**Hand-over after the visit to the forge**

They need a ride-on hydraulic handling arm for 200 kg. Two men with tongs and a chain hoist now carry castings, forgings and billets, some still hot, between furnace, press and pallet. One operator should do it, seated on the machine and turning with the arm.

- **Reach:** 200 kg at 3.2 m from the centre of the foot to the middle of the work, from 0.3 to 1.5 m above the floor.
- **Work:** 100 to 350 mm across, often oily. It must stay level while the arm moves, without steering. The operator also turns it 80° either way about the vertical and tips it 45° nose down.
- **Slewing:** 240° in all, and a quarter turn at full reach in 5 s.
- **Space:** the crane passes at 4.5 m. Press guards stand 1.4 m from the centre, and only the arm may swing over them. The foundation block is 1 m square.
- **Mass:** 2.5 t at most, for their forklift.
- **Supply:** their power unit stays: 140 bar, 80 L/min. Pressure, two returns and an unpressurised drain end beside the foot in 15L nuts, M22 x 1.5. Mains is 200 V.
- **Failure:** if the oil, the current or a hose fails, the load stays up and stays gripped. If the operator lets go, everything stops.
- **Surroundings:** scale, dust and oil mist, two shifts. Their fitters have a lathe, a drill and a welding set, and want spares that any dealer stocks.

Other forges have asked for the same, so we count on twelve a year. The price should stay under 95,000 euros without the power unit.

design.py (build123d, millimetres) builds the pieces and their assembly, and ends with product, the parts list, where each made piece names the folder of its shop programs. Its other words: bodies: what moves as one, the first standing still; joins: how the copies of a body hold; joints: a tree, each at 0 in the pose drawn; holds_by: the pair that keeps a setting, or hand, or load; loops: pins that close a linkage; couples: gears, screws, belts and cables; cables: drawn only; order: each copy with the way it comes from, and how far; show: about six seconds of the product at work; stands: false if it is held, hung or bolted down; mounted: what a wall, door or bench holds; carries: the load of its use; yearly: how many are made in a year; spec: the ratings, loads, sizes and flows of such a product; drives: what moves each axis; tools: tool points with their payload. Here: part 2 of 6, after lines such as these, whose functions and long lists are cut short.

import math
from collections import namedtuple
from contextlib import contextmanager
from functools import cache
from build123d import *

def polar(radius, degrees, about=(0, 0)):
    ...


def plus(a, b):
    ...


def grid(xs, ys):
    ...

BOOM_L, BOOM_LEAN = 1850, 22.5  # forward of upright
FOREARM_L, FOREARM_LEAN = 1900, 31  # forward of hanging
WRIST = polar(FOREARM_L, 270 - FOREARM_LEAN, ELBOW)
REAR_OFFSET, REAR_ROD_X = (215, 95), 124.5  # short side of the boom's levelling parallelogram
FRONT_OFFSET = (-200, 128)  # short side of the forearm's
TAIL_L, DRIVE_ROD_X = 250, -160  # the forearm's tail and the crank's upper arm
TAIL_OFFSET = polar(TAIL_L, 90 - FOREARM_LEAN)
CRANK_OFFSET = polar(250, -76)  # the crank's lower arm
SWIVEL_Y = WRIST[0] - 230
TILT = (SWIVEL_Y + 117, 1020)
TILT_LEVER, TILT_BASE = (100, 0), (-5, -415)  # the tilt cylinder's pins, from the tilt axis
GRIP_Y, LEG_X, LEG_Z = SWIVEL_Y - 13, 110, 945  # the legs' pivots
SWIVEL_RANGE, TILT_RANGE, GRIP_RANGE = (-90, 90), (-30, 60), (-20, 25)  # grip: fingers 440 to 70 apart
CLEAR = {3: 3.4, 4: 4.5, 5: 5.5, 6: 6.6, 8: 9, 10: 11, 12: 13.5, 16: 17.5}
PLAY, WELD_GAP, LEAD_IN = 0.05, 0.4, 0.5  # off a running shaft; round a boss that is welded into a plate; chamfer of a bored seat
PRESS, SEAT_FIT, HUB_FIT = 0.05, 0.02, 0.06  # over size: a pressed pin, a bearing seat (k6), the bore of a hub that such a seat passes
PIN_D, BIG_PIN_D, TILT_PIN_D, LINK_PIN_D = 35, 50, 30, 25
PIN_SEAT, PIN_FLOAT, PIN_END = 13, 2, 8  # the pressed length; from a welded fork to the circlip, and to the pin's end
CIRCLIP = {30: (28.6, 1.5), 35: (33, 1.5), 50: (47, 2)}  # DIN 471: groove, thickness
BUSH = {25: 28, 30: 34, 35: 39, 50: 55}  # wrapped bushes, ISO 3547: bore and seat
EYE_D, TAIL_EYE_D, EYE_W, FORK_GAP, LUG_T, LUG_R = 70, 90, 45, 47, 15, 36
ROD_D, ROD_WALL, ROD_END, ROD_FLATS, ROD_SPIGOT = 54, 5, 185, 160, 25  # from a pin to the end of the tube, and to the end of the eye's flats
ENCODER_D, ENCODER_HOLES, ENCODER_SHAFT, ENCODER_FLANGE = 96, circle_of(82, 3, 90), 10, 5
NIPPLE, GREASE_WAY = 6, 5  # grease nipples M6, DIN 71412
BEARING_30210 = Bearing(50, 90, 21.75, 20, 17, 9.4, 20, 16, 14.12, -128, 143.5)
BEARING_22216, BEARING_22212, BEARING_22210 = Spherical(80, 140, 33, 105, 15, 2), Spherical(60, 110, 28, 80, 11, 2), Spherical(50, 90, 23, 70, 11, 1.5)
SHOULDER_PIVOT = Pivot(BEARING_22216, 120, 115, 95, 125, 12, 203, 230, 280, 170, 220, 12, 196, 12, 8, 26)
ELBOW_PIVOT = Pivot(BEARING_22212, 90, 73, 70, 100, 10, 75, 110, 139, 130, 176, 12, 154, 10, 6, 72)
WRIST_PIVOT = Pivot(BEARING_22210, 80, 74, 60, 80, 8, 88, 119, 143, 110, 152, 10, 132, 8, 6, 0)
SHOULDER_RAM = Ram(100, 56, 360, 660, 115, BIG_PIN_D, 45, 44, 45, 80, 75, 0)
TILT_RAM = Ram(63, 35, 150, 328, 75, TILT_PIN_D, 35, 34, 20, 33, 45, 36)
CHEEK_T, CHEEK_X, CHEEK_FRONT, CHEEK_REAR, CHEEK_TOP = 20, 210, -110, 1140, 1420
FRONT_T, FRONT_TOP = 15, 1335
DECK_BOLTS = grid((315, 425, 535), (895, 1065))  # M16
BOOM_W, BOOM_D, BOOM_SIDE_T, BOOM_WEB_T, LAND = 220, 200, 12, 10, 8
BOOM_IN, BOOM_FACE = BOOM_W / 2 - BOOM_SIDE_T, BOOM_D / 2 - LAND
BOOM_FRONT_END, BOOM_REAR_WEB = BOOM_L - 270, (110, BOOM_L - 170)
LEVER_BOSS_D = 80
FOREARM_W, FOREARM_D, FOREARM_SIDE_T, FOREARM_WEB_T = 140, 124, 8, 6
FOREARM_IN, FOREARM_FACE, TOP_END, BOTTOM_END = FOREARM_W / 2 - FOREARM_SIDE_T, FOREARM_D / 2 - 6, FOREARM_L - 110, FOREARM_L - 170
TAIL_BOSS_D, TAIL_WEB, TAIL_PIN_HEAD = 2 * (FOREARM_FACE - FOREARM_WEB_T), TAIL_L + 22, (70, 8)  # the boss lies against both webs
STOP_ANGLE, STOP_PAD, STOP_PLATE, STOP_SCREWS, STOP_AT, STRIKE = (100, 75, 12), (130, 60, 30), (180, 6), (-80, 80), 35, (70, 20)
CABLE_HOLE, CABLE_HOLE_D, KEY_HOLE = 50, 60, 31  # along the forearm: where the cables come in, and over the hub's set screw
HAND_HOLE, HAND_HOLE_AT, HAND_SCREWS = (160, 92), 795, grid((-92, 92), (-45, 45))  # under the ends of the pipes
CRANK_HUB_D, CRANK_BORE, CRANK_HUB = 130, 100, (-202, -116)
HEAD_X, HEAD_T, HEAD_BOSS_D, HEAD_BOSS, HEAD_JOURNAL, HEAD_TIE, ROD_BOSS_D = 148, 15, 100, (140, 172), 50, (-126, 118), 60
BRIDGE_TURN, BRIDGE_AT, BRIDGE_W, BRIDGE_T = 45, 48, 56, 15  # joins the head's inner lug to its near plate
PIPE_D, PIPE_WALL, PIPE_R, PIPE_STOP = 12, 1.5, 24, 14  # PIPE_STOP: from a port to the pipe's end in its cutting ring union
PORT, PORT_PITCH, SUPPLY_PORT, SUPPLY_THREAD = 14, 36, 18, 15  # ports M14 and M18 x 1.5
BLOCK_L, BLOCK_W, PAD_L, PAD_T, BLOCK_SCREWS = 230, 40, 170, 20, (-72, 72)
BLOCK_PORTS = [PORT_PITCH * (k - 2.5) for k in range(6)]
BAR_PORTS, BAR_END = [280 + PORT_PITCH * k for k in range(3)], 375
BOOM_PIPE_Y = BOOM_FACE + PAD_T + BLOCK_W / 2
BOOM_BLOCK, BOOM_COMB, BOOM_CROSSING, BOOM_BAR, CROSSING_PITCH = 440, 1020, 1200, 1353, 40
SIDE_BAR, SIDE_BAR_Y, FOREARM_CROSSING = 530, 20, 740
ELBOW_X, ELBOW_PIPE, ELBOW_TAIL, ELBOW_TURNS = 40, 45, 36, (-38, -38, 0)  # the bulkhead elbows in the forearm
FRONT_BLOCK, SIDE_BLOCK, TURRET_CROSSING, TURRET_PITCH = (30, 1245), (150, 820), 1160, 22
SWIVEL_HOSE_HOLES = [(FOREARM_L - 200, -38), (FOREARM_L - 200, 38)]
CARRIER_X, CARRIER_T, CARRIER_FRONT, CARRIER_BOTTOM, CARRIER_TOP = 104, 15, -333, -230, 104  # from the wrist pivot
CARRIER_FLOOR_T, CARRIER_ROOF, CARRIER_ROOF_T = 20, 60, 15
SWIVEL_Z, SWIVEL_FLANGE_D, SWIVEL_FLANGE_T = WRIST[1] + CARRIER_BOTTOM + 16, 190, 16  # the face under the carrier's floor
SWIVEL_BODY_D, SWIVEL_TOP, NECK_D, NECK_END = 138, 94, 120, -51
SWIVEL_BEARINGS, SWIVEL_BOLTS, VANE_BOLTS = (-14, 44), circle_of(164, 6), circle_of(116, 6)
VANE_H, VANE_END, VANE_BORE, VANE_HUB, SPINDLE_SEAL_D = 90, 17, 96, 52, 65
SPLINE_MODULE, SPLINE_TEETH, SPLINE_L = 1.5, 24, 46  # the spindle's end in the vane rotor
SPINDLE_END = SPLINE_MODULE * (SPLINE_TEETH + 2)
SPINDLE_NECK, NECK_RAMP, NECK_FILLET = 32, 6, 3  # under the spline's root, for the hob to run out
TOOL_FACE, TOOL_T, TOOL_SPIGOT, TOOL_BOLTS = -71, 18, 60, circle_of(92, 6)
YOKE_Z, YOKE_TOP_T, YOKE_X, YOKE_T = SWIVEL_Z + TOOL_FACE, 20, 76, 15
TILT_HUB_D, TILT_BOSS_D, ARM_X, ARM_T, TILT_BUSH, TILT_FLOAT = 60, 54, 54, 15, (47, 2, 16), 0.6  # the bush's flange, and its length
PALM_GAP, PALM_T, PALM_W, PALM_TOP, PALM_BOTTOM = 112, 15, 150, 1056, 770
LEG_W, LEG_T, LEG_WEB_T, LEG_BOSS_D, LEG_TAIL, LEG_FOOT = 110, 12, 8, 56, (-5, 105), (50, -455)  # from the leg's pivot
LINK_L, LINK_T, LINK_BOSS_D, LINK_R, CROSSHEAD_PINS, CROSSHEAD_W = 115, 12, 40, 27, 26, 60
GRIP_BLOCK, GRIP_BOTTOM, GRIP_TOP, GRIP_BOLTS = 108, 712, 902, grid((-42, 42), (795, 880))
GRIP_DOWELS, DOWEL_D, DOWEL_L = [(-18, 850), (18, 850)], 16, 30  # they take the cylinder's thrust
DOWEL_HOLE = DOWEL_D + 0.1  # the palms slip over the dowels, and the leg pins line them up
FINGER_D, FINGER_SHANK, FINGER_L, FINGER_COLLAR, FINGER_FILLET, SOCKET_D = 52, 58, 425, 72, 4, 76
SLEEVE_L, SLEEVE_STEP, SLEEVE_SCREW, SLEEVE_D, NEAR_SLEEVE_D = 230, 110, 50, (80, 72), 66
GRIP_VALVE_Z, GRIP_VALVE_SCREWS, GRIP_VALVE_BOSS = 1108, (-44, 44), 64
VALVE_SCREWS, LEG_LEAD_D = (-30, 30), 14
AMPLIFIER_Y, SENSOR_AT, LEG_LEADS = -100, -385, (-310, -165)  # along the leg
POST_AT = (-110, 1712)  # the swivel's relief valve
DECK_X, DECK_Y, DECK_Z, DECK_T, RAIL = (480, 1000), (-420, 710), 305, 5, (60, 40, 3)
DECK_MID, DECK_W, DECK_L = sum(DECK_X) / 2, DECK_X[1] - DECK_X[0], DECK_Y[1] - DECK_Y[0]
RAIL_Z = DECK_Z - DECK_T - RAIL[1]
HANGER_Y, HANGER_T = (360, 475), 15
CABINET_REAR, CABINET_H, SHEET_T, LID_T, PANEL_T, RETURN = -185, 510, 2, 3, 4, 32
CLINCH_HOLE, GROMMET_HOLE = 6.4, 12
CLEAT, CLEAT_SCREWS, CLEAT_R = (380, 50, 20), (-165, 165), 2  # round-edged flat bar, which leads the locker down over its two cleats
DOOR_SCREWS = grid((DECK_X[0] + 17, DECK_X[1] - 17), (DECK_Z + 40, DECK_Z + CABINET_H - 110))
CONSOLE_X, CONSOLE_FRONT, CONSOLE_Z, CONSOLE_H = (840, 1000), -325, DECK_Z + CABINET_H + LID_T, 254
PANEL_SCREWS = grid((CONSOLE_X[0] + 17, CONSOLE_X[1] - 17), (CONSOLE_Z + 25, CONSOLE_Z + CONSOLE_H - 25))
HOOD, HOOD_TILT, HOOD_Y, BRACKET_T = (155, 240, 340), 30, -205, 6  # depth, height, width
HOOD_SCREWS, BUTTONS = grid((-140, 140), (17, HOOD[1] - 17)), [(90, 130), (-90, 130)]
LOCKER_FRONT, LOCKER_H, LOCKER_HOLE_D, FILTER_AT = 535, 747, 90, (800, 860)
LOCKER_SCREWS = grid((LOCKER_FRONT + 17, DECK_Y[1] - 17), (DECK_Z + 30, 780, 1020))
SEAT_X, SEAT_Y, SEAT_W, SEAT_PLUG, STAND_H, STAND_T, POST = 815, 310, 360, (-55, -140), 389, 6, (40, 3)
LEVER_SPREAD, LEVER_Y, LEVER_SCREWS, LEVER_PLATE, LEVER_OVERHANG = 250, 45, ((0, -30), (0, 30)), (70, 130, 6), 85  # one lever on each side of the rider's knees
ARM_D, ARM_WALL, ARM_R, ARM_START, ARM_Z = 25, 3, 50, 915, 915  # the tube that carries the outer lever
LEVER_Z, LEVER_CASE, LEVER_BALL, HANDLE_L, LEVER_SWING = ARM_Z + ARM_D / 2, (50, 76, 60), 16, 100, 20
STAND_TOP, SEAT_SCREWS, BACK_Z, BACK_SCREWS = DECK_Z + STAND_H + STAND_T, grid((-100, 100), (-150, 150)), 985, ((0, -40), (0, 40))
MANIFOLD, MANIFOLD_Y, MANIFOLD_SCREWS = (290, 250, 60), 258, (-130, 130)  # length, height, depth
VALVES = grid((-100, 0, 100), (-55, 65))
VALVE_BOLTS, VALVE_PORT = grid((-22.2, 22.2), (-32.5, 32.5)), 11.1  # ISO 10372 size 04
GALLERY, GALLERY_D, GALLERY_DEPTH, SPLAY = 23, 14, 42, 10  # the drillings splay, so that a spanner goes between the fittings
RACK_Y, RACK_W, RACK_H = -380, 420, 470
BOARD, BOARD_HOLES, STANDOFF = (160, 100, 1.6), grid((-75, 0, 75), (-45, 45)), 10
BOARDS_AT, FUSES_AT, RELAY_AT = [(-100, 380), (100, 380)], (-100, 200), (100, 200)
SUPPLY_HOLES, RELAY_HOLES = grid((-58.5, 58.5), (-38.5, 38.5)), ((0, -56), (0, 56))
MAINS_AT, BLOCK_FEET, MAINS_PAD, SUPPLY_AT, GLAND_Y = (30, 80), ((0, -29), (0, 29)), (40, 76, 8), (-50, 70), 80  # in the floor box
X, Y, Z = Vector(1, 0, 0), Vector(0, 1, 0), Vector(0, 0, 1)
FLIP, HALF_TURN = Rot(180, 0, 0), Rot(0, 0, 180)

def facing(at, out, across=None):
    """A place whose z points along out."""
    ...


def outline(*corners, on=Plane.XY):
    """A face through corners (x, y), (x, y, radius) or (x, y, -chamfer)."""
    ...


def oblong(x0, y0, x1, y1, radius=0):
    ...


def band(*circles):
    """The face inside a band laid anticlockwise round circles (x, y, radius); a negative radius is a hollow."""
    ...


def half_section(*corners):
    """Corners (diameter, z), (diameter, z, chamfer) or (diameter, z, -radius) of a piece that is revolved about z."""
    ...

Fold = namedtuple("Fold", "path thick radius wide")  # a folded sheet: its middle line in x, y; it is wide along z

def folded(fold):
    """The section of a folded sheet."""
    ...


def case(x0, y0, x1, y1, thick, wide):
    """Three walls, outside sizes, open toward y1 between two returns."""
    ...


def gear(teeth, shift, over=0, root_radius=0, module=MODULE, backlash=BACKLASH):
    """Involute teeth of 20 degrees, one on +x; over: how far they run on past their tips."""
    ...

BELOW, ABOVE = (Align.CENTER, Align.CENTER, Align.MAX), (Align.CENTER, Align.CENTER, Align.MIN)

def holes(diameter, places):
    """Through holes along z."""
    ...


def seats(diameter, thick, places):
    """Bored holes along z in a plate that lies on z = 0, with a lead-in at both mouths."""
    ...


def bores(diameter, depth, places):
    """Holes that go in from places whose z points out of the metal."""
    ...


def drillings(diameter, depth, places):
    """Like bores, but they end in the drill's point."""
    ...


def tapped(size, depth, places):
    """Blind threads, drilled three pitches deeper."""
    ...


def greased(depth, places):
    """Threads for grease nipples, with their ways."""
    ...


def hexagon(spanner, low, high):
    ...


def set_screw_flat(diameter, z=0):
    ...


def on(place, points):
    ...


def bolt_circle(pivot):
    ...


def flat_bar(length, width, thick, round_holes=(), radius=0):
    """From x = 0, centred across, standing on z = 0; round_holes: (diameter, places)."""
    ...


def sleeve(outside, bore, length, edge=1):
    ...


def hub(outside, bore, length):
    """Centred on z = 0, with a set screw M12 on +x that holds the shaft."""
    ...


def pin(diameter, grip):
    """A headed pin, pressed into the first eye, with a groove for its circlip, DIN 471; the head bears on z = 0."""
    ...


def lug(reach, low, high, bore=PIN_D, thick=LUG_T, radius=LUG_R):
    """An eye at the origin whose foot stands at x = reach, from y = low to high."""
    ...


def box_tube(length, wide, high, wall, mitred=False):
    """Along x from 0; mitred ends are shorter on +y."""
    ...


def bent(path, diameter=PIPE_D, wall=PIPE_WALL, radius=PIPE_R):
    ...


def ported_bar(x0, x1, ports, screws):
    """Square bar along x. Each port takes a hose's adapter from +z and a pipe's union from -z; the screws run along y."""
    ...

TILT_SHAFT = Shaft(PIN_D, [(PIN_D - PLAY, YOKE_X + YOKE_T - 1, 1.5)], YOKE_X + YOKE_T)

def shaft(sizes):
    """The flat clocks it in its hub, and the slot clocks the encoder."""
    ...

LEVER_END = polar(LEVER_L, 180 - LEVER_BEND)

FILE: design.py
NOSE_R = BOOM_FACE - BOOM_WEB_T / 2
BOOM_FRONT = Fold([(BOOM_FRONT_END, NOSE_R), (-NOSE_R, NOSE_R), (-NOSE_R, -20)], BOOM_WEB_T, NOSE_R - BOOM_WEB_T / 2, 2 * BOOM_IN)


def make_boom_side():
    with BuildPart() as plate:
        half = BOOM_D / 2
        extrude(band((0, 0, half), (BOOM_L, 0, half), (-40, half + 200, -200), (*LEVER_END, 55)), BOOM_SIDE_T, dir=Z)
        holes(SHOULDER_PIVOT.hub_d + WELD_GAP, [(0, 0)])
        holes(LEVER_BOSS_D + WELD_GAP, [LEVER_END])
        seats(ELBOW_PIVOT.body, BOOM_SIDE_T, [(BOOM_L, 0)])
        holes(ELBOW_PIVOT.screw, [plus(p, (BOOM_L, 0)) for p in bolt_circle(ELBOW_PIVOT)])
    return plate.part


def make_boom_front():
    with BuildPart() as web:
        extrude(folded(BOOM_FRONT), BOOM_FRONT.wide, dir=Z)
    return web.part


def make_boom_back():
    return flat_bar(BOOM_REAR_WEB[1] - BOOM_REAR_WEB[0], 2 * BOOM_IN, BOOM_WEB_T)


STOP_HOLES = [place for z in STOP_SCREWS for place in (facing((STOP_ANGLE[0] - STOP_AT, 0, z), -Y), facing((0, STOP_ANGLE[1] - STOP_AT, z), -X))]


def make_stop_angle():
    long, short, thick = STOP_ANGLE
    with BuildPart() as angle:  # the pad goes on the long leg in front and on the short one behind
        extrude(outline((0, 0), (long, 0), (long, thick), (thick, thick), (thick, short), (0, short)), BOOM_IN, both=True)
        bores(8, thick, STOP_HOLES)
    return angle.part


def make_boom_hub():
    return hub(SHOULDER_PIVOT.hub_d, BEARING_22216.bore + HUB_FIT, 2 * SHOULDER_PIVOT.hub)


LEVER_GAP = SHOULDER_RAM.eye_w + 2


def make_lever_boss():
    return sleeve(LEVER_BOSS_D, BIG_PIN_D, (BOOM_W - LEVER_GAP) / 2)


def make_block_pad():
    return flat_bar(PAD_L, BLOCK_W, PAD_T, [(8, [(PAD_L / 2 + x, 0) for x in BLOCK_SCREWS])])


COMB_SLOT = PIPE_D + 0.4
COMB_TOP = BOOM_PIPE_Y + COMB_SLOT / 2
COMB_HOLES = [facing((x, COMB_TOP, BOOM_WEB_T / 2), Y) for x in BLOCK_SCREWS]


def make_pipe_comb():
    with BuildPart() as plate:
        extrude(outline((-80, BOOM_FACE), (80, BOOM_FACE), (BLOCK_L / 2, BOOM_PIPE_Y - 15, 5), (BLOCK_L / 2, COMB_TOP), (-BLOCK_L / 2, COMB_TOP), (-BLOCK_L / 2, BOOM_PIPE_Y - 15, 5)), BOOM_WEB_T, dir=Z)
        for x in BLOCK_PORTS:
            extrude(band((x, BOOM_PIPE_Y, COMB_SLOT / 2), (x, COMB_TOP + PIPE_D, COMB_SLOT / 2)), BOOM_WEB_T, dir=Z, mode=Mode.SUBTRACT)
        tapped(5, 10, COMB_HOLES)
    return plate.part


def make_pipe_strap():
    return flat_bar(BLOCK_L, 16, PANEL_T, [(CLEAR[5], [(BLOCK_L / 2 + x, 0) for x in BLOCK_SCREWS])], 3)


def make_crank_plate():
    with BuildPart() as plate:
        extrude(band((*CRANK_OFFSET, 40), (*TAIL_OFFSET, 40), (0, 0, 85)), LUG_T, dir=Z)
        holes(CRANK_HUB_D + WELD_GAP, [(0, 0)])
        seats(PIN_D, LUG_T, [CRANK_OFFSET, TAIL_OFFSET])
    return plate.part


def make_crank_hub():
    return sleeve(CRANK_HUB_D, CRANK_BORE, CRANK_HUB[1] - CRANK_HUB[0])


# ================================================================ forearm, head and rods
FOREARM_PIPE_HOLES = [(FOREARM_CROSSING + CROSSING_PITCH * k, SIDE_BAR_Y) for k in range(3)]


def make_forearm_side():
    with BuildPart() as plate:
        half = FOREARM_D / 2
        extrude(band((-TAIL_L, 0, half), (FOREARM_L, 0, half)), FOREARM_SIDE_T, dir=Z)
        holes(TAIL_BOSS_D + WELD_GAP, [(-TAIL_L, 0)])
        holes(ELBOW_PIVOT.hub_d + WELD_GAP, [(0, 0)])
        holes(WRIST_PIVOT.hub_d + WELD_GAP, [(FOREARM_L, 0)])
        holes(SUPPLY_PORT + 0.5, FOREARM_PIPE_HOLES)
    return plate.part


def forearm_web(end):
    """It runs on past the elbow to close the tail, which the drive rod twists."""
    extrude(oblong(-TAIL_WEB, -FOREARM_IN, end, FOREARM_IN), FOREARM_WEB_T, dir=Z)


def make_forearm_top():
    with BuildPart() as web:
        forearm_web(TOP_END)
        holes(30, SWIVEL_HOSE_HOLES)
        holes(20, [(KEY_HOLE, 0)])
    return web.part


def make_forearm_bottom():
    long, wide = HAND_HOLE
    with BuildPart() as web:
        forearm_web(BOTTOM_END)
        holes(CABLE_HOLE_D, [(CABLE_HOLE, 0)])
        extrude(Pos(HAND_HOLE_AT, 0) * oblong(-long / 2, -wide / 2, long / 2, wide / 2, 12), FOREARM_WEB_T, dir=Z, mode=Mode.SUBTRACT)
        holes(5, [plus(p, (HAND_HOLE_AT, 0)) for p in HAND_SCREWS])
    return web.part


def make_strike_plate():
    return flat_bar(2 * FOREARM_IN, *STRIKE)


def make_forearm_cover():
    with BuildPart() as plate:
        x, y = plus(HAND_SCREWS[-1], (10, 9))
        extrude(oblong(-x, -y, x, y, 8), SHEET_T, dir=Z)
        holes(CLEAR[5], HAND_SCREWS)
    return plate.part


def make_elbow_hub():
    return hub(ELBOW_PIVOT.hub_d, BEARING_22212.bore + HUB_FIT, 2 * ELBOW_PIVOT.hub)


def make_wrist_hub():
    return hub(WRIST_PIVOT.hub_d, BEARING_22210.bore + HUB_FIT, 2 * WRIST_PIVOT.hub)


TAIL_BOSS = (DRIVE_ROD_X + FORK_GAP / 2, FOREARM_W / 2 + 2)


def make_tail_boss():
    with BuildPart() as boss:
        add(sleeve(TAIL_BOSS_D, BIG_PIN_D, TAIL_BOSS[1] - TAIL_BOSS[0]))
        bores(12, TAIL_BOSS_D / 2, [facing((TAIL_BOSS_D / 2, 0, -TAIL_BOSS[0]), X)])
    return boss.part


def head_plate(*rear):
    with BuildPart() as plate:
        extrude(outline((-360, 110, 20), (-360, -60, 25), (-225, -160, 40), (-40, -160, 80), *rear, (-70, 166, 30), (-218, 170, 42)), HEAD_T, dir=Z)
        holes(HEAD_BOSS_D + WELD_GAP, [(0, 0)])
        holes(ROD_BOSS_D + WELD_GAP, [FRONT_OFFSET])
    return plate.part


def make_near_head_plate():
    with BuildPart() as plate:
        add(head_plate((305, 40, 15), (305, 130, 15), (250, 172, 30), (120, 150, 100)))
        seats(PIN_D, HEAD_T, [REAR_OFFSET])
    return plate.part


def make_far_head_plate():
    with BuildPart() as plate:  # leaves the tail free, and comes off the tie to open the elbow's bearings
        add(head_plate((95, -40, 60), (80, 90, 80)))
        seats(PIN_D, HEAD_T, [HEAD_TIE])
    return plate.part


def make_head_boss():
    with BuildPart() as boss:
        add(sleeve(HEAD_BOSS_D, BUSH[HEAD_JOURNAL], HEAD_BOSS[1] - HEAD_BOSS[0]))
        tapped(5, 10, on(Pos(0, 0, HEAD_BOSS[1] - HEAD_BOSS[0]), ENCODER_HOLES))
    return boss.part


ROD_BOSS_END = HEAD_X + HEAD_T + 5


def make_rod_boss():
    return sleeve(ROD_BOSS_D, PIN_D, ROD_BOSS_END - FORK_GAP / 2)


def make_head_tie():
    spigot = HEAD_T - 1
    with BuildPart() as bar:
        revolve(half_section((0, -spigot), (PIN_D - PLAY, -spigot, 1), (PIN_D - PLAY, 0), (ROD_D, 0, 0.5), (ROD_D, 2 * HEAD_X, 3), (0, 2 * HEAD_X)), Axis.Z)
        tapped(16, 32, [FLIP * Pos(0, 0, spigot)])
    return bar.part


def make_tie_washer():
    return sleeve(ROD_D - 4, CLEAR[16], 8, 0.5)


def make_head_lug():
    return lug(BRIDGE_AT + BRIDGE_T + 6, -BRIDGE_W / 2 - 6, BRIDGE_W / 2 + 6)


def make_head_bridge():
    return flat_bar(FORK_GAP, BRIDGE_W, BRIDGE_T)


def rod_tube(centres):
    with BuildPart() as tube:
        Cylinder(ROD_D / 2, centres - 2 * ROD_END, align=ABOVE)
        holes(ROD_D - 2 * ROD_WALL, [(0, 0)])
    return tube.part


def make_boom_rod():
    return rod_tube(BOOM_L)


def make_forearm_rod():
    return rod_tube(FOREARM_L)


def eye_blank(ball):
    """A ball at the origin with its shank along z. The spigot centres the tube and backs the weld, which fills the bevel."""
    radius, spigot = ball / 2, ROD_D - 2 * ROD_WALL - 0.2
    tip, neck = [(r, way * math.sqrt(radius**2 - r**2)) for r, way in ((10, -1), (ROD_D / 2, 1))]
    with BuildPart() as eye:
        with BuildSketch(Plane.XZ):
            with BuildLine():
                ThreePointArc(tip, (radius, 0), neck)
                Polyline(neck, (ROD_D / 2, ROD_END - 4), (ROD_D / 2 - 4, ROD_END), (spigot / 2, ROD_END), (spigot / 2, ROD_END + ROD_SPIGOT - 1),
                         (spigot / 2 - 1, ROD_END + ROD_SPIGOT), (0, ROD_END + ROD_SPIGOT), (0, tip[1]), tip)
            make_face()
        revolve(axis=Axis.Z)
    return eye.part


def rod_eye(ball, pin_d):
    """The pin lies along x."""
    seat, half = BUSH[pin_d], EYE_W / 2
    with BuildPart() as eye:
        add(eye_blank(ball))
        for way in (-1, 1):
            extrude(Plane.YZ.offset(way * half) * oblong(-ball, -ball, ball, ROD_FLATS), ball, dir=X * way, mode=Mode.SUBTRACT)
        revolve(outline((-half, 0), (-half, seat / 2 + LEAD_IN), (LEAD_IN - half, seat / 2), (half - LEAD_IN, seat / 2), (half, seat / 2 + LEAD_IN), (half, 0)), Axis.X, mode=Mode.SUBTRACT)
    return eye.part


def make_rod_eye():
    return rod_eye(EYE_D, PIN_D)


def make_tail_eye():
    return rod_eye(TAIL_EYE_D, BIG_PIN_D)


FORK_W = FORK_GAP + 2 * LUG_T
TAIL_OUT = EYE_W / 2 + 1 - DRIVE_ROD_X  # from the arm's plane to the pin's head
TAIL_GRIP = TAIL_BOSS[1] + TAIL_OUT
TILT_GRIP, PALM_GRIP = 2 * (YOKE_X + YOKE_T + 4), PALM_GAP + 2 * PALM_T


def make_fork_pin():
    return pin(PIN_D, FORK_W)


def make_head_pin():
    return pin(PIN_D, 2 * ROD_BOSS_END)


def tail_pin_blank():
    """Its head keeps the drive rod on; a set screw and a circlip keep it in the boss."""
    (groove, clip), (head, high), d, start = CIRCLIP[BIG_PIN_D], TAIL_PIN_HEAD, BIG_PIN_D - PLAY, TAIL_GRIP + PIN_FLOAT
    with BuildPart() as body:
        revolve(half_section((0, -high), (head, -high, 1), (head, 0), (d, 0), (d, start), (groove, start), (groove, start + clip + 0.1), (d, start + clip + 0.1),
                             (d, TAIL_GRIP + PIN_END, 1), (0, TAIL_GRIP + PIN_END)), Axis.Z)
    return body.part


def make_tail_pin():
    with BuildPart() as body:
        add(tail_pin_blank())
        set_screw_flat(BIG_PIN_D, TAIL_OUT)
    return body.part


def make_lever_pin():
    return pin(BIG_PIN_D, BOOM_W)


def make_base_pin():
    return pin(BIG_PIN_D, LEVER_GAP + 2 * CHEEK_T)


def make_tilt_cylinder_pin():
    return pin(TILT_PIN_D, TILT_GRIP)


def make_leg_pin():
    return pin(PIN_D, PALM_GRIP)


# ================================================================ pipework
def make_hose_block():
    return ported_bar(-BLOCK_L / 2, BLOCK_L / 2, BLOCK_PORTS, BLOCK_SCREWS)


def make_cross_bar():
    return ported_bar(-BAR_END, BAR_END, [side * x for side in (-1, 1) for x in BAR_PORTS], BLOCK_SCREWS)


def make_side_bar():
    return ported_bar(FOREARM_W / 2, BAR_END, BAR_PORTS, ())


PIPE_END = BLOCK_W / 2 + PIPE_STOP  # from the middle of a block to the end of its pipe


def turret_pipe_path(k):
    x, y = FRONT_BLOCK[0] + BLOCK_PORTS[5 - k], CHEEK_FRONT - FRONT_T - BLOCK_W / 2
    side, down, z = CHEEK_X + CHEEK_T + BLOCK_W / 2, SIDE_BLOCK[0] + BLOCK_PORTS[5 - k], TURRET_CROSSING - TURRET_PITCH * k
    return [(x, y, FRONT_BLOCK[1] - PIPE_END), (x, y, z), (side, y, z), (side, down, z), (side, down, SIDE_BLOCK[1] + PIPE_END)]


def boom_pipe_path(k):
    across = BOOM_CROSSING - CROSSING_PITCH * k
    return [(BOOM_BLOCK + PIPE_END, 0, BLOCK_PORTS[3 + k]), (across, 0, BLOCK_PORTS[3 + k]), (across, 0, BAR_PORTS[k]), (BOOM_BAR - PIPE_END, 0, BAR_PORTS[k])]


def forearm_pipe_path(k):
    across = FOREARM_PIPE_HOLES[k][0]
    return [(SIDE_BAR + PIPE_END, 0, BAR_PORTS[k]), (across, 0, BAR_PORTS[k]), (across, 0, ELBOW_X + ELBOW_PIPE)]


def make_turret_pipe(k):
    return bent(turret_pipe_path(k))


def make_boom_pipe(k):
    return bent(boom_pipe_path(k))


def make_forearm_pipe(k):
    return bent(forearm_pipe_path(k))


# ================================================================ wrist
CARRIER_FLOOR_L = 210


def make_carrier_side():
    with BuildPart() as plate:
        extrude(outline((CARRIER_FRONT, CARRIER_BOTTOM, 5), (-105, CARRIER_BOTTOM, 20), (88, -128, 20), (88, 88, 80), (-130, CARRIER_TOP, 100), (CARRIER_FRONT, CARRIER_TOP, 5)), CARRIER_T, dir=Z)
        seats(WRIST_PIVOT.body, CARRIER_T, [(0, 0)])
        holes(WRIST_PIVOT.screw, bolt_circle(WRIST_PIVOT))
    return plate.part


def make_carrier_floor():
    with BuildPart() as plate:
        nose = WRIST[0] + CARRIER_FRONT - SWIVEL_Y
        extrude(oblong(-CARRIER_X, nose, CARRIER_X, nose + CARRIER_FLOOR_L), CARRIER_FLOOR_T, dir=Z)
        seats(SWIVEL_BODY_D, CARRIER_FLOOR_T, [(0, 0)])
        holes(10, SWIVEL_BOLTS)
    return plate.part


def make_carrier_roof():
    return flat_bar(185, 2 * CARRIER_X, CARRIER_ROOF_T)


def make_carrier_lug():
    return lug(FRONT_OFFSET[1] - CARRIER_ROOF - CARRIER_ROOF_T, -110, 42)


def make_valve_post():
    with BuildPart() as plate:
        x, z = POST_AT
        extrude(outline((x - 55, z + 35, 8), (x - 55, z - 125, 8), (-CARRIER_X, z - 150), (-CARRIER_X, z - 50, 8), (x + 55, z - 35, 8), (x + 55, z + 35, 8)), FOREARM_SIDE_T, dir=Z)
        holes(CLEAR[8], [(x + dx, z) for dx in VALVE_SCREWS])
    return plate.part


SWIVEL_NIPPLE = facing((0, -SWIVEL_BODY_D / 2, 32), -Y)  # between the two bearings


def make_swivel_housing():
    od, (low, high), body = BEARING_30210.od - PRESS, SWIVEL_BEARINGS, SWIVEL_BODY_D - PLAY
    with BuildPart() as housing:
        revolve(half_section((od, NECK_END, 1), (NECK_D, NECK_END, 1), (NECK_D, -SWIVEL_FLANGE_T), (SWIVEL_FLANGE_D, -SWIVEL_FLANGE_T, 1), (SWIVEL_FLANGE_D, 0, 0.5), (body, 0),
                             (body, SWIVEL_TOP, 1), (od, SWIVEL_TOP, 1), (od, high), (80, high), (80, low), (od, low)), Axis.Z)
        holes(CLEAR[10], SWIVEL_BOLTS)
        tapped(8, 24, on(Pos(0, 0, SWIVEL_TOP), VANE_BOLTS))
        greased(31, [SWIVEL_NIPPLE])
    return housing.part


NUT_Z, SPINDLE_TOP = SWIVEL_BEARINGS[1] + BEARING_30210.wide, SWIVEL_TOP + 56
THREAD_TOP, SPLINE_Z = NUT_Z + 15, SPINDLE_TOP - SPLINE_L


def spindle_blank():
    bore, cone, top = BEARING_30210.bore, SWIVEL_BEARINGS[0] - BEARING_30210.wide, TOOL_FACE + TOOL_T
    with BuildPart() as spindle:  # the tool flange has six M12 on a 92 circle, to stay within the neck
        revolve(half_section((0, TOOL_FACE - 8), (TOOL_SPIGOT - PLAY, TOOL_FACE - 8, 1), (TOOL_SPIGOT - PLAY, TOOL_FACE), (NECK_D, TOOL_FACE, 0.5), (NECK_D, top, 1),
                             (SPINDLE_SEAL_D, top), (SPINDLE_SEAL_D, cone, 1), (bore + SEAT_FIT, cone), (bore + SEAT_FIT, NUT_Z - 4), (bore - 3, NUT_Z - 4), (bore - 3, NUT_Z), (bore, NUT_Z), (bore, THREAD_TOP, 1.2),
                             (SPINDLE_NECK, THREAD_TOP, -NECK_FILLET), (SPINDLE_NECK, SPLINE_Z - NECK_RAMP), (SPINDLE_END, SPLINE_Z), (SPINDLE_END, SPINDLE_TOP, 1), (0, SPINDLE_TOP)), Axis.Z)
    return spindle.part


def make_spindle():
    with BuildPart() as spindle:
        add(spindle_blank())
        gaps = Face(Wire.make_circle(SPINDLE_END)) - gear(SPLINE_TEETH, 0, 0.3, 0.38 * SPLINE_MODULE, SPLINE_MODULE, PLAY)
        extrude(Pos(0, 0, SPINDLE_TOP) * gaps, SPLINE_L + NECK_RAMP, dir=-Z, mode=Mode.SUBTRACT)
        holes(12, TOOL_BOLTS)
    return spindle.part


def make_yoke_top():
    with BuildPart() as plate:
        extrude(oblong(-YOKE_X, -85, YOKE_X, 190), YOKE_TOP_T, dir=Z)
        seats(TOOL_SPIGOT, YOKE_TOP_T, [(0, 0)])
        holes(CLEAR[12], TOOL_BOLTS)
    return plate.part


def make_yoke_cheek():
    top, nose = YOKE_Z - TILT[1] + 6, SWIVEL_Y - TILT[0] - 92
    with BuildPart() as plate:
        extrude(outline((nose, top, 5), (nose, top - 45, 10), (-110, 135, 20), (-20, 125, 25), (-20, 62, 10), (-50, 24, 30), (-50, -52, 50), (138, -40, 36), (138, 45, 40), (100, 110, 60), (100, top - 30, 20), (60, top, 20)), YOKE_T, dir=Z)
        seats(BUSH[PIN_D], YOKE_T, [(0, 0)])
        holes(TILT_BOSS_D + WELD_GAP, [TILT_LEVER])
        holes(5, ENCODER_HOLES)
    return plate.part


TILT_GAP = TILT_RAM.eye_w + 2


def make_tilt_boss():
    return sleeve(TILT_BOSS_D, TILT_PIN_D, (TILT_GRIP - TILT_GAP) / 2)


def make_tilt_shaft():
    return shaft(TILT_SHAFT)


def make_tilt_hub():
    return hub(TILT_HUB_D, PIN_D, 2 * (YOKE_X - TILT_BUSH[1] - TILT_FLOAT))


# ================================================================ gripper
PALM_BACK = GRIP_Y + PALM_GAP / 2 + PALM_T
LINK_SEAT, LINK_W = LINK_PIN_D - PLAY - PRESS, CROSSHEAD_W + 1 + 2 * LINK_T


def make_tilt_arm():
    back, low = PALM_BACK - TILT[0], PALM_BOTTOM + 8 - TILT[1]
    with BuildPart() as plate:
        extrude(band((0, 0, 42), (back, 30, 0), (back, low, 0), (*TILT_BASE, 38), (*polar(TILT_LEVER[0], -TILT_RANGE[1]), -TILT_BOSS_D / 2 - 3)), ARM_T, dir=Z)
        holes(TILT_HUB_D + WELD_GAP, [(0, 0)])
        holes(TILT_BOSS_D + WELD_GAP, [TILT_BASE])
    return plate.part


def palm(*top):
    with BuildPart() as plate:
        extrude(outline((-PALM_W, PALM_TOP, 70), (-PALM_W, PALM_BOTTOM, 70), (PALM_W, PALM_BOTTOM, 70), (PALM_W, PALM_TOP, 70), *top), PALM_T, dir=Z)
        seats(PIN_D, PALM_T, [(-LEG_X, LEG_Z), (LEG_X, LEG_Z)])
        seats(DOWEL_HOLE, PALM_T, GRIP_DOWELS)
        holes(CLEAR[10], GRIP_BOLTS)
    return plate.part


def make_front_palm():
    return palm()


def make_rear_palm():
    top, half = GRIP_VALVE_Z + 44, GRIP_VALVE_BOSS / 2 + 1
    with BuildPart() as plate:
        add(palm((58, PALM_TOP, 10), (58, top, 10), (-58, top, 10), (-58, PALM_TOP, 10)))
        holes(CLEAR[8], [(x, GRIP_VALVE_Z) for x in GRIP_VALVE_SCREWS])
        extrude(oblong(-half, GRIP_VALVE_Z - half, half, GRIP_VALVE_Z + half, 8), PALM_T, dir=Z, mode=Mode.SUBTRACT)  # the valve's ports come through to the outside
    return plate.part


def make_leg_cheek():
    x, foot = LEG_FOOT
    with BuildPart() as plate:
        extrude(band((*LEG_TAIL, LINK_R), (0, 0, 40), (x - 95, -110, -60), (x - 75, foot + 70, -40), (x, foot, 48), (x + 75, foot + 70, -40), (x - 15, -30, 50), (75, 75, -45)), LEG_T, dir=Z)
        seats(LINK_SEAT, LEG_T, [LEG_TAIL])
        holes(LEG_BOSS_D + WELD_GAP, [(0, 0)])
        holes(SOCKET_D + WELD_GAP, [LEG_FOOT])
    return plate.part


LEG_WEB = (LEG_FOOT[1] + 36, -45)
AMPLIFIER_HOLES = [(AMPLIFIER_Y - LEG_WEB[0] + dy, 0) for dy in (-25, 25)]


def make_leg_web():
    return flat_bar(LEG_WEB[1] - LEG_WEB[0], LEG_W - 2 * LEG_T, LEG_WEB_T, [(5, AMPLIFIER_HOLES), (12, [(SENSOR_AT - LEG_WEB[0], 0)]), (LEG_LEAD_D, [(z - LEG_WEB[0], 0) for z in LEG_LEADS])])


def make_leg_boss():
    return sleeve(LEG_BOSS_D, BUSH[PIN_D], PALM_GAP - 0.6)


def make_finger_socket():
    with BuildPart() as socket:  # its mouth clears the finger's fillet
        revolve(half_section((FINGER_SHANK, 0, 1), (SOCKET_D, 0, 1), (SOCKET_D, LEG_W + 10, 1), (FINGER_SHANK, LEG_W + 10, FINGER_FILLET)), Axis.Z)
    return socket.part


def make_finger():
    shank, d = LEG_W + 9, FINGER_SHANK - PLAY
    with BuildPart() as finger:
        revolve(outline((0, -shank), (d / 2, -shank, -1), (d / 2, 0, FINGER_FILLET), (FINGER_COLLAR / 2, 0, -0.5), (FINGER_COLLAR / 2, 45), (FINGER_D / 2, 80), (FINGER_D / 2, FINGER_L, -3),
                        (12, FINGER_L), (12, FINGER_L - 40), (0, FINGER_L - 40), on=Plane.XZ), Axis.Z)
        tapped(16, 32, [FLIP * Pos(0, 0, shank)])
    return finger.part


def make_finger_washer():
    return sleeve(SOCKET_D - 2, CLEAR[16], 8, 0.5)


def make_finger_sleeve():
    large, small = SLEEVE_D
    with BuildPart() as pad:  # knurled and hardened, to bite on oily work
        revolve(half_section((FINGER_D + 0.1, 0, 1), (large, 0, 2), (large, SLEEVE_STEP), (small, SLEEVE_STEP + 4), (small, SLEEVE_L, 4), (FINGER_D + 0.1, SLEEVE_L, 1)), Axis.Z)
        bores(12, large / 2, [facing((large / 2, 0, SLEEVE_SCREW), X)])
    return pad.part


def make_near_finger_sleeve():
    with BuildPart() as pad:  # knurled and hardened, to bite on oily work
        revolve(half_section((FINGER_D + 0.1, 0, 1), (NEAR_SLEEVE_D, 0, 2), (NEAR_SLEEVE_D, SLEEVE_L, 2), (FINGER_D + 0.1, SLEEVE_L, 1)), Axis.Z)
        bores(8, NEAR_SLEEVE_D / 2, [facing((NEAR_SLEEVE_D / 2, 0, SLEEVE_SCREW), X)])
    return pad.part


def make_grip_link():
    with BuildPart() as link:
        extrude(band((0, 0, LINK_R), (LINK_L, 0, 23)), LINK_T, dir=Z)
        holes(LINK_BOSS_D + WELD_GAP, [(0, 0)])
        seats(LINK_SEAT, LINK_T, [(LINK_L, 0)])
    return link.part


def make_link_boss():
    return sleeve(LINK_BOSS_D, BUSH[LINK_PIN_D], LINK_W)


def make_crosshead():
    with BuildPart() as block:
        extrude(oblong(-50, -28, 50, 22), CROSSHEAD_W, dir=Z)
        seats(BUSH[LINK_PIN_D], CROSSHEAD_W, [(-CROSSHEAD_PINS, 0), (CROSSHEAD_PINS, 0)])
        tapped(16, 28, [facing((0, -28, CROSSHEAD_W / 2), -Y)])
    return block.part


def make_link_pin():
    with BuildPart() as body:  # pressed into both links or both leg cheeks, and runs in two bushes between them
        revolve(half_section((0, 0), (LINK_PIN_D - PLAY, 0, 1), (LINK_PIN_D - PLAY, LEG_W, 1), (0, LEG_W)), Axis.Z)
    return body.part


# ================================================================ deck
MOUNT_X = CHEEK_X + CHEEK_T
FLOOR_HOLES = [(600, -300), (720, 120), (620, 620)]  # cable ways


def make_deck_mount():
    with BuildPart() as plate:
        extrude(oblong(290, 865, 560, 1095, 10), HANGER_T, dir=Z)
        holes(CLEAR[16], DECK_BOLTS)
    return plate.part


def make_hanger():
    x, rail = MOUNT_X + HANGER_T, DECK_X[0]
    with BuildPart() as plate:
        extrude(outline((x, 1085), (x, 875), (rail - 95, 760, 60), (rail - 95, 175, 40), (rail + 40, 175, 100), (DECK_X[1] - 20, RAIL_Z - 20), (DECK_X[1] - 20, RAIL_Z),
                        (rail, RAIL_Z), (rail, 900, 80), (x + 90, 1085, 40)), HANGER_T, dir=Z)
    return plate.part


def make_side_rail():
    return box_tube(DECK_L, *RAIL, mitred=True)


def make_end_rail():
    return box_tube(DECK_W, *RAIL, mitred=True)


def make_deck_plate():
    with BuildPart() as plate:
        extrude(oblong(DECK_X[0], DECK_Y[0], DECK_X[1], DECK_Y[1], 3), DECK_T, dir=Z)
        holes(CABLE_HOLE_D, FLOOR_HOLES)
    return plate.part


def make_cleat():
    with BuildPart() as cleat:
        add(flat_bar(*CLEAT, [(8, [(CLEAT[0] / 2 + x, 10) for x in CLEAT_SCREWS])]))
        fillet(cleat.edges().filter_by(Axis.X), CLEAT_R)
    return cleat.part


def make_seat_post():
    return box_tube(STAND_H, POST[0], POST[0], POST[1])


def make_seat_plate():
    with BuildPart() as plate:
        extrude(oblong(-SEAT_W / 2, -SEAT_W / 2, SEAT_W / 2, SEAT_W / 2, 15), STAND_T, dir=Z)
        holes(CLEAR[8], SEAT_SCREWS + [(x, MANIFOLD_Y + MANIFOLD[2] / 2 - SEAT_Y) for x in MANIFOLD_SCREWS])
    return plate.part


BACK_BAR = (STAND_TOP - 40, BACK_Z + 70)


def make_backrest_bar():
    return flat_bar(BACK_BAR[1] - BACK_BAR[0], 100, BOOM_WEB_T, [(CLEAR[8], [(BACK_Z - BACK_BAR[0] + dz, 0) for _, dz in BACK_SCREWS])], 8)


GALLERIES = [row + way * GALLERY for row in sorted({z for _, z in VALVES}) for way in (-1, 1)]  # return below, pressure above each row
WORK_PORTS = [(x + way * PORT_PITCH / 2, z) for x, z in VALVES for way in (-1, 1)]
VALVE_WAYS = [Pos(*valve) * Rot(0, 0, turn) * Pos(VALVE_PORT, 0) * Rot(0, -SPLAY, 0) for valve in VALVES for turn in (0, 90, 180, 270)]
WAY_D, WAY_DEPTH = 8, 46


def make_manifold():
    length, height, depth = MANIFOLD
    with BuildPart() as block:  # the valves sit on z = 0, the hoses leave from z = -depth
        Box(length, height, depth, align=BELOW)
        ends = [facing((way * length / 2, z, -GALLERY_DEPTH), X * way) for z in GALLERIES for way in (-1, 1)]
        bores(GALLERY_D, length / 2, ends)
        tapped(SUPPLY_PORT, SUPPLY_THREAD, ends)
        drillings(WAY_D, WAY_DEPTH + 2, [way * Pos(0, 0, 2) for way in VALVE_WAYS])
        tapped(PORT, 13, [facing((*p, -depth), -Z) for p in WORK_PORTS])
        tapped(8, 15, [Pos(*plus(valve, p)) for valve in VALVES for p in VALVE_BOLTS])
        tapped(8, 18, [facing((x, height / 2, -depth / 2), Y) for x in MANIFOLD_SCREWS])
    return block.part


CABINET = case(DECK_X[0], DECK_Y[0], DECK_X[1], CABINET_REAR, SHEET_T, CABINET_H)
CONSOLE = case(CONSOLE_X[0], CONSOLE_FRONT, CONSOLE_X[1], CABINET_REAR, SHEET_T, CONSOLE_H)
HOOD_SHELL = case(-HOOD[1], 0, 0, HOOD[0], SHEET_T, HOOD[2])
LOCKER_PATH = case(-DECK_Y[1], DECK_X[0], -LOCKER_FRONT, DECK_X[1], SHEET_T, LOCKER_H).path  # drawn a quarter turn round: its x is the product's -y

LOCKER_BACK = Fold(LOCKER_PATH[:3] + [plus(LOCKER_PATH[3], (SHEET_T / 2, 0))], SHEET_T, SHEET_T, LOCKER_H)  # too deep to fold in one
LOCKER_WALL = Fold([plus(LOCKER_PATH[3], (0, SHEET_T / 2))] + LOCKER_PATH[4:], SHEET_T, SHEET_T, LOCKER_H)
RACK = Fold([(RACK_Y + 45, PANEL_T / 2), (RACK_Y - PANEL_T / 2, PANEL_T / 2), (RACK_Y - PANEL_T / 2, RACK_H)], PANEL_T, 5, RACK_W)
BRACKET = Fold([(HOOD_Y - 115, BRACKET_T / 2), (HOOD_Y, BRACKET_T / 2), polar(110, HOOD_TILT, (HOOD_Y, BRACKET_T / 2))], BRACKET_T, 8, 150)
PANEL_LEADS, HOOD_LEAD = [(CONSOLE_X[0] + 45, CONSOLE_Z + CONSOLE_H - 16), (ARM_START - 30, ARM_Z - 60)], (125, -35)
CLEAT_Z = CLEAT[1] / 2 + 10
CONSOLE_OUTLET, CONSOLE_SOCKETS, SOCKET_SCREWS = (-255, 102), grid((-12, 12), range(-52, 53, 26)), ((0, -82), (0, 82))  # y, height: toward the turret


def make_cabinet():
    with BuildPart() as shell:
        extrude(folded(CABINET), CABINET.wide, dir=Z)
        bores(CLEAR[8], SHEET_T, [facing((DECK_MID + x, DECK_Y[0], CLEAT_Z), -Y) for x in CLEAT_SCREWS])
        bores(CLINCH_HOLE, SHEET_T, [facing((x, CABINET_REAR, z - DECK_Z), Y) for x, z in DOOR_SCREWS])
    return shell.part


def make_cabinet_top():
    with BuildPart() as plate:
        extrude(oblong(DECK_X[0], DECK_Y[0], DECK_X[1], CABINET_REAR, 4), LID_T, dir=Z)
        extrude(oblong(CONSOLE_X[0] + 10, CONSOLE_FRONT + 10, CONSOLE_X[1] - 10, CABINET_REAR - 25, 15), LID_T, dir=Z, mode=Mode.SUBTRACT)
    return plate.part


def make_cabinet_door():
    with BuildPart() as plate:
        extrude(oblong(DECK_X[0] + 5, DECK_Z + 5, DECK_X[1] - 5, DECK_Z + CABINET_H, 4), PANEL_T, dir=Z)
        holes(CLEAR[5], DOOR_SCREWS)
        holes(CLEAR[8], [(DECK_MID + x, DECK_Z + CLEAT_Z) for x in CLEAT_SCREWS])
        holes(12, grid(range(580, 901, 40), (400, 430, 700, 730)))  # vents
    return plate.part


HANDLE_PATH = [(0, 0, 0), (0, 110, 0), (0, 110, 80), (0, 0, 80)]


def make_grab_handle():
    return bent(HANDLE_PATH, wall=0)


def make_rack():
    with BuildPart() as plate:
        extrude(folded(RACK), RACK.wide, dir=Z)
        spots = lambda middle, pattern: [facing((RACK_Y, middle[1] + z, RACK_W / 2 + middle[0] + x), X) for x, z in pattern]
        bores(3, PANEL_T, spots(BOARDS_AT[0], BOARD_HOLES) + spots(BOARDS_AT[1], BOARD_HOLES))
        bores(4, PANEL_T, spots(RELAY_AT, RELAY_HOLES) + spots(FUSES_AT, BLOCK_FEET))
    return plate.part


def make_board():
    with BuildPart() as board:
        Box(*BOARD, align=ABOVE)
        holes(3.2, BOARD_HOLES)
    return board.part


def make_console():
    with BuildPart() as shell:
        extrude(folded(CONSOLE), CONSOLE.wide, dir=Z)
        bores(CLINCH_HOLE, SHEET_T, [facing((x, CABINET_REAR, z - CONSOLE_Z), Y) for x, z in PANEL_SCREWS])
        y, z = CONSOLE_OUTLET
        extrude(Plane.YZ.offset(CONSOLE_X[0]) * oblong(y - 25, z - 66, y + 25, z + 66, 8), SHEET_T, dir=X, mode=Mode.SUBTRACT)
        bores(CLINCH_HOLE, SHEET_T, [facing((CONSOLE_X[0], y, z + dz), -X) for _, dz in SOCKET_SCREWS])
    return shell.part


def make_console_cap():
    with BuildPart() as plate:
        extrude(oblong(CONSOLE_X[0], CONSOLE_FRONT, CONSOLE_X[1], CABINET_REAR, 4), LID_T, dir=Z)
    return plate.part


def make_lever_panel():
    with BuildPart() as plate:
        extrude(oblong(CONSOLE_X[0] + 5, CONSOLE_Z + 4, CONSOLE_X[1] - 5, CONSOLE_Z + CONSOLE_H - 2, 4), PANEL_T, dir=Z)
        holes(CLEAR[5], PANEL_SCREWS)
        holes(GROMMET_HOLE, PANEL_LEADS)  # the leads to the instrument head and the outer lever
    return plate.part


ARM_Y, LEVER_FRONT = CABINET_REAR + PANEL_T + ARM_D / 2, LEVER_Y - LEVER_OVERHANG
ARM_PATH = [(ARM_START, ARM_Y, ARM_Z), (SEAT_X + LEVER_SPREAD, ARM_Y, ARM_Z), (SEAT_X + LEVER_SPREAD, LEVER_FRONT + 32, ARM_Z)]


def make_lever_arm():
    return bent(ARM_PATH, ARM_D, ARM_WALL, ARM_R)


def make_lever_post():
    return box_tube(LEVER_Z - DECK_Z, POST[0], POST[0], POST[1])  # carries the inner lever


def make_lever_plate():
    wide, long, thick = LEVER_PLATE
    with BuildPart() as plate:
        extrude(oblong(-wide / 2, -LEVER_OVERHANG, wide / 2, long - LEVER_OVERHANG, 8), thick, dir=Z)
        holes(40, [(0, 0)])
        holes(CLEAR[5], LEVER_SCREWS)
    return plate.part


def make_hood_bracket():
    with BuildPart() as plate:
        extrude(folded(BRACKET), BRACKET.wide, dir=Z)
    return plate.part


def make_hood_shell():
    with BuildPart() as shell:
        extrude(folded(HOOD_SHELL), HOOD_SHELL.wide, dir=Z)
        bores(CLINCH_HOLE, SHEET_T, [facing((-up, HOOD[0], HOOD[2] / 2 + x), Y) for x, up in HOOD_SCREWS])
        bores(GROMMET_HOLE, SHEET_T, [facing((0, HOOD_LEAD[0], HOOD[2] / 2 + HOOD_LEAD[1]), X)])
    return shell.part


def make_hood_side():
    with BuildPart() as plate:
        extrude(oblong(-HOOD[1], 0, 0, HOOD[0], 4), SHEET_T, dir=Z)
    return plate.part


def make_hood_panel():
    with BuildPart() as plate:
        extrude(oblong(-HOOD[2] / 2, 5, HOOD[2] / 2, HOOD[1] - 5, 4), SHEET_T, dir=Z)
        holes(CLEAR[5], HOOD_SCREWS)
        holes(22.3, BUTTONS)  # 22 mm push buttons, IEC 60947-5-1
    return plate.part


LOCKER_INLET, LOCKER_OUTLET = ((LOCKER_FRONT + DECK_Y[1]) / 2, 560), (540, 574)  # (y, z) and (x, z)


def make_locker_back():
    with BuildPart() as shell:
        extrude(folded(LOCKER_BACK), LOCKER_H, dir=Z)
        bores(CLINCH_HOLE, SHEET_T, [facing((-y, DECK_X[1], z - DECK_Z), Y) for y, z in LOCKER_SCREWS[3:]])
        bores(CLEAR[8], SHEET_T, [facing((-DECK_Y[1], DECK_MID + x, CLEAT_Z), -X) for x in CLEAT_SCREWS])
        bores(CLEAR[8], SHEET_T, [facing((-DECK_Y[1], FILTER_AT[0] + x, FILTER_AT[1] - DECK_Z), -X) for x in VALVE_SCREWS])
        bores(LOCKER_HOLE_D, SHEET_T, [facing((-LOCKER_INLET[0], DECK_X[0], LOCKER_INLET[1] - DECK_Z), -Y)])
    return shell.part


def make_locker_front():
    with BuildPart() as shell:
        extrude(folded(LOCKER_WALL), LOCKER_H, dir=Z)
        bores(CLINCH_HOLE, SHEET_T, [facing((-y, DECK_X[1], z - DECK_Z), Y) for y, z in LOCKER_SCREWS[:3]])
        bores(CLEAR[8], SHEET_T, [facing((-LOCKER_FRONT, DECK_MID + x, CLEAT_Z), X) for x in CLEAT_SCREWS])
        bores(LOCKER_HOLE_D, SHEET_T, [facing((-LOCKER_FRONT, LOCKER_OUTLET[0], LOCKER_OUTLET[1] - DECK_Z), X)])
    return shell.part


def make_locker_top():
    return flat_bar(DECK_W, DECK_Y[1] - LOCKER_FRONT, LID_T, radius=4)


def make_locker_cover():
    with BuildPart() as plate:
        extrude(oblong(LOCKER_FRONT, RAIL_Z, DECK_Y[1], DECK_Z + LOCKER_H + LID_T, 4), SHEET_T, dir=Z)
        holes(CLEAR[5], LOCKER_SCREWS)
    return plate.part


# ================================================================ bought parts
@cache
def cap_screw(size, length):
    """ISO 4762."""
    head, socket = {3: (5.5, 2.5), 4: (7, 3), 5: (8.5, 4), 6: (10, 5), 8: (13, 6), 10: (16, 8), 12: (18, 10), 16: (24, 14)}[size]
    with BuildPart() as screw:
        revolve(half_section((0, -length), (size, -length, min(0.12 * size, 0.6)), (size, 0), (head, 0), (head, size, size / 10), (0, size)), Axis.Z)
        with BuildSketch(Plane.XY.offset(size)):
            RegularPolygon(socket / 2, 6, major_radius=False)
        extrude(amount=-0.55 * size, mode=Mode.SUBTRACT)
    return screw.part


@cache
def set_screw(length, size=12):
    """ISO 4026."""
    with BuildPart() as screw:
        revolve(half_section((0, -length), (size, -length, size / 8), (size, 0, 0.6), (0, 0)), Axis.Z)
        with BuildSketch():
            RegularPolygon(size / 4, 6, major_radius=False)
        extrude(amount=-size / 2, mode=Mode.SUBTRACT)
    return screw.part


def race_radius(b):
    return b.od / 2 - (b.od - b.bore) / 10


@cache
def bearing_outer(b):
    """The outer ring of a spherical roller bearing; it stands on z = 0."""
    with BuildPart() as ring:
        revolve(half_section((0, 0), (b.od, 0, 1), (b.od, b.wide, 1), (0, b.wide)), Axis.Z)
        with Locations((0, 0, b.wide / 2)):
            Sphere(race_radius(b), mode=Mode.SUBTRACT)
    return ring.part


@cache
def bearing_inner(b):
    """The inner ring; its two rows of rollers are drawn as one band"""
    land = b.bore + 0.3 * (b.od - b.bore)
    with BuildPart() as ring:
        revolve(half_section((b.bore, 0, 1), (land, 0), (land, 2), (b.od, 2), (b.od, b.wide - 2), (land, b.wide - 2), (land, b.wide), (b.bore, b.wide, 1)), Axis.Z)
        with Locations((0, 0, b.wide / 2)):
            Sphere(race_radius(b) - 0.04, mode=Mode.INTERSECT)
    return ring.part


@cache
def bearing_cup(b):
    """The outer ring of a taper roller bearing; its back lies on z = 0."""
    race = lambda z: 2 * (z - b.apex) * math.tan(math.radians(b.angle)) + 0.08
    with BuildPart() as ring:
        revolve(half_section((race(0), 0), (b.od, 0, 1.5), (b.od, b.cup), (race(b.cup), b.cup)), Axis.Z)
    return ring.part


@cache
def bearing_cone(b):
    """The inner ring with its rollers and cage; its back lies on z = wide."""
    taper, long = math.radians(b.angle - b.lean), 0.68 * b.cone
    race = lambda z: 2 * (z - b.apex) * math.tan(math.radians(b.lean) - taper) + 0.3
    cage = lambda z: 2 * (z - b.apex) * math.tan(math.radians(b.lean)) + 0.3 * b.roller
    low, high, face = b.wide - 0.87 * b.cone, b.wide - 0.19 * b.cone, b.wide - b.cone
    with BuildPart() as ring:
        revolve(half_section((b.bore, face), (race(low) + 3, face), (race(low) + 3, low), (race(low), low), (race(high), high), (race(high) + 0.7 * b.roller, high),
                             (race(high) + 0.7 * b.roller, b.wide), (b.bore, b.wide, 1.5)), Axis.Z)
        with Locations(*[Rot(0, 0, 360 * k / b.count) * Pos(0, 0, b.apex) * Rot(0, b.lean, 0) * Pos(0, 0, b.reach) for k in range(b.count)]):
            Cone((b.reach - long / 2) * math.tan(taper), (b.reach + long / 2) * math.tan(taper), long)
        revolve(half_section((cage(low), low), (cage(low) + 2, low), (cage(low + 4) + 2, low + 4), (cage(low + 4), low + 4)), Axis.Z)
    return ring.part


@cache
def lip_seal(shaft_d, outside, wide):
    """The air side lies on z = 0."""
    with BuildPart() as seal:
        revolve(half_section((shaft_d + 3, 0), (outside, 0, 0.5), (outside, wide, 0.5), (outside - 5, wide), (outside - 5, 3), (shaft_d + 6, 3), (shaft_d + 6, wide - 1),
                             (shaft_d + 3, wide - 1), (shaft_d, 0.7 * wide), (shaft_d + 3, 3)), Axis.Z)
    return seal.part


@cache
def bush(bore, outside, length):
    return sleeve(outside + PRESS, bore, length, 0.4)


def make_tilt_bush():
    flange, thick, length = TILT_BUSH
    with BuildPart() as ring:  # its flange lies under z = 0
        revolve(half_section((PIN_D, -thick, 0.5), (flange, -thick), (flange, 0), (BUSH[PIN_D] + PRESS, 0), (BUSH[PIN_D] + PRESS, length - thick, 0.4), (PIN_D, length - thick, 0.4)), Axis.Z)
    return ring.part


def make_grease_nipple():
    """DIN 71412 A."""
    with BuildPart() as nipple:
        revolve(half_section((0, -5.5), (NIPPLE, -5.5, 0.5), (NIPPLE, 0), (4.5, 3), (4.5, 6), (6.5, 7.5), (6.5, 8.5), (3, 10.5), (0, 10.5)), Axis.Z)
        hexagon(7, 0, 3)
    return nipple.part
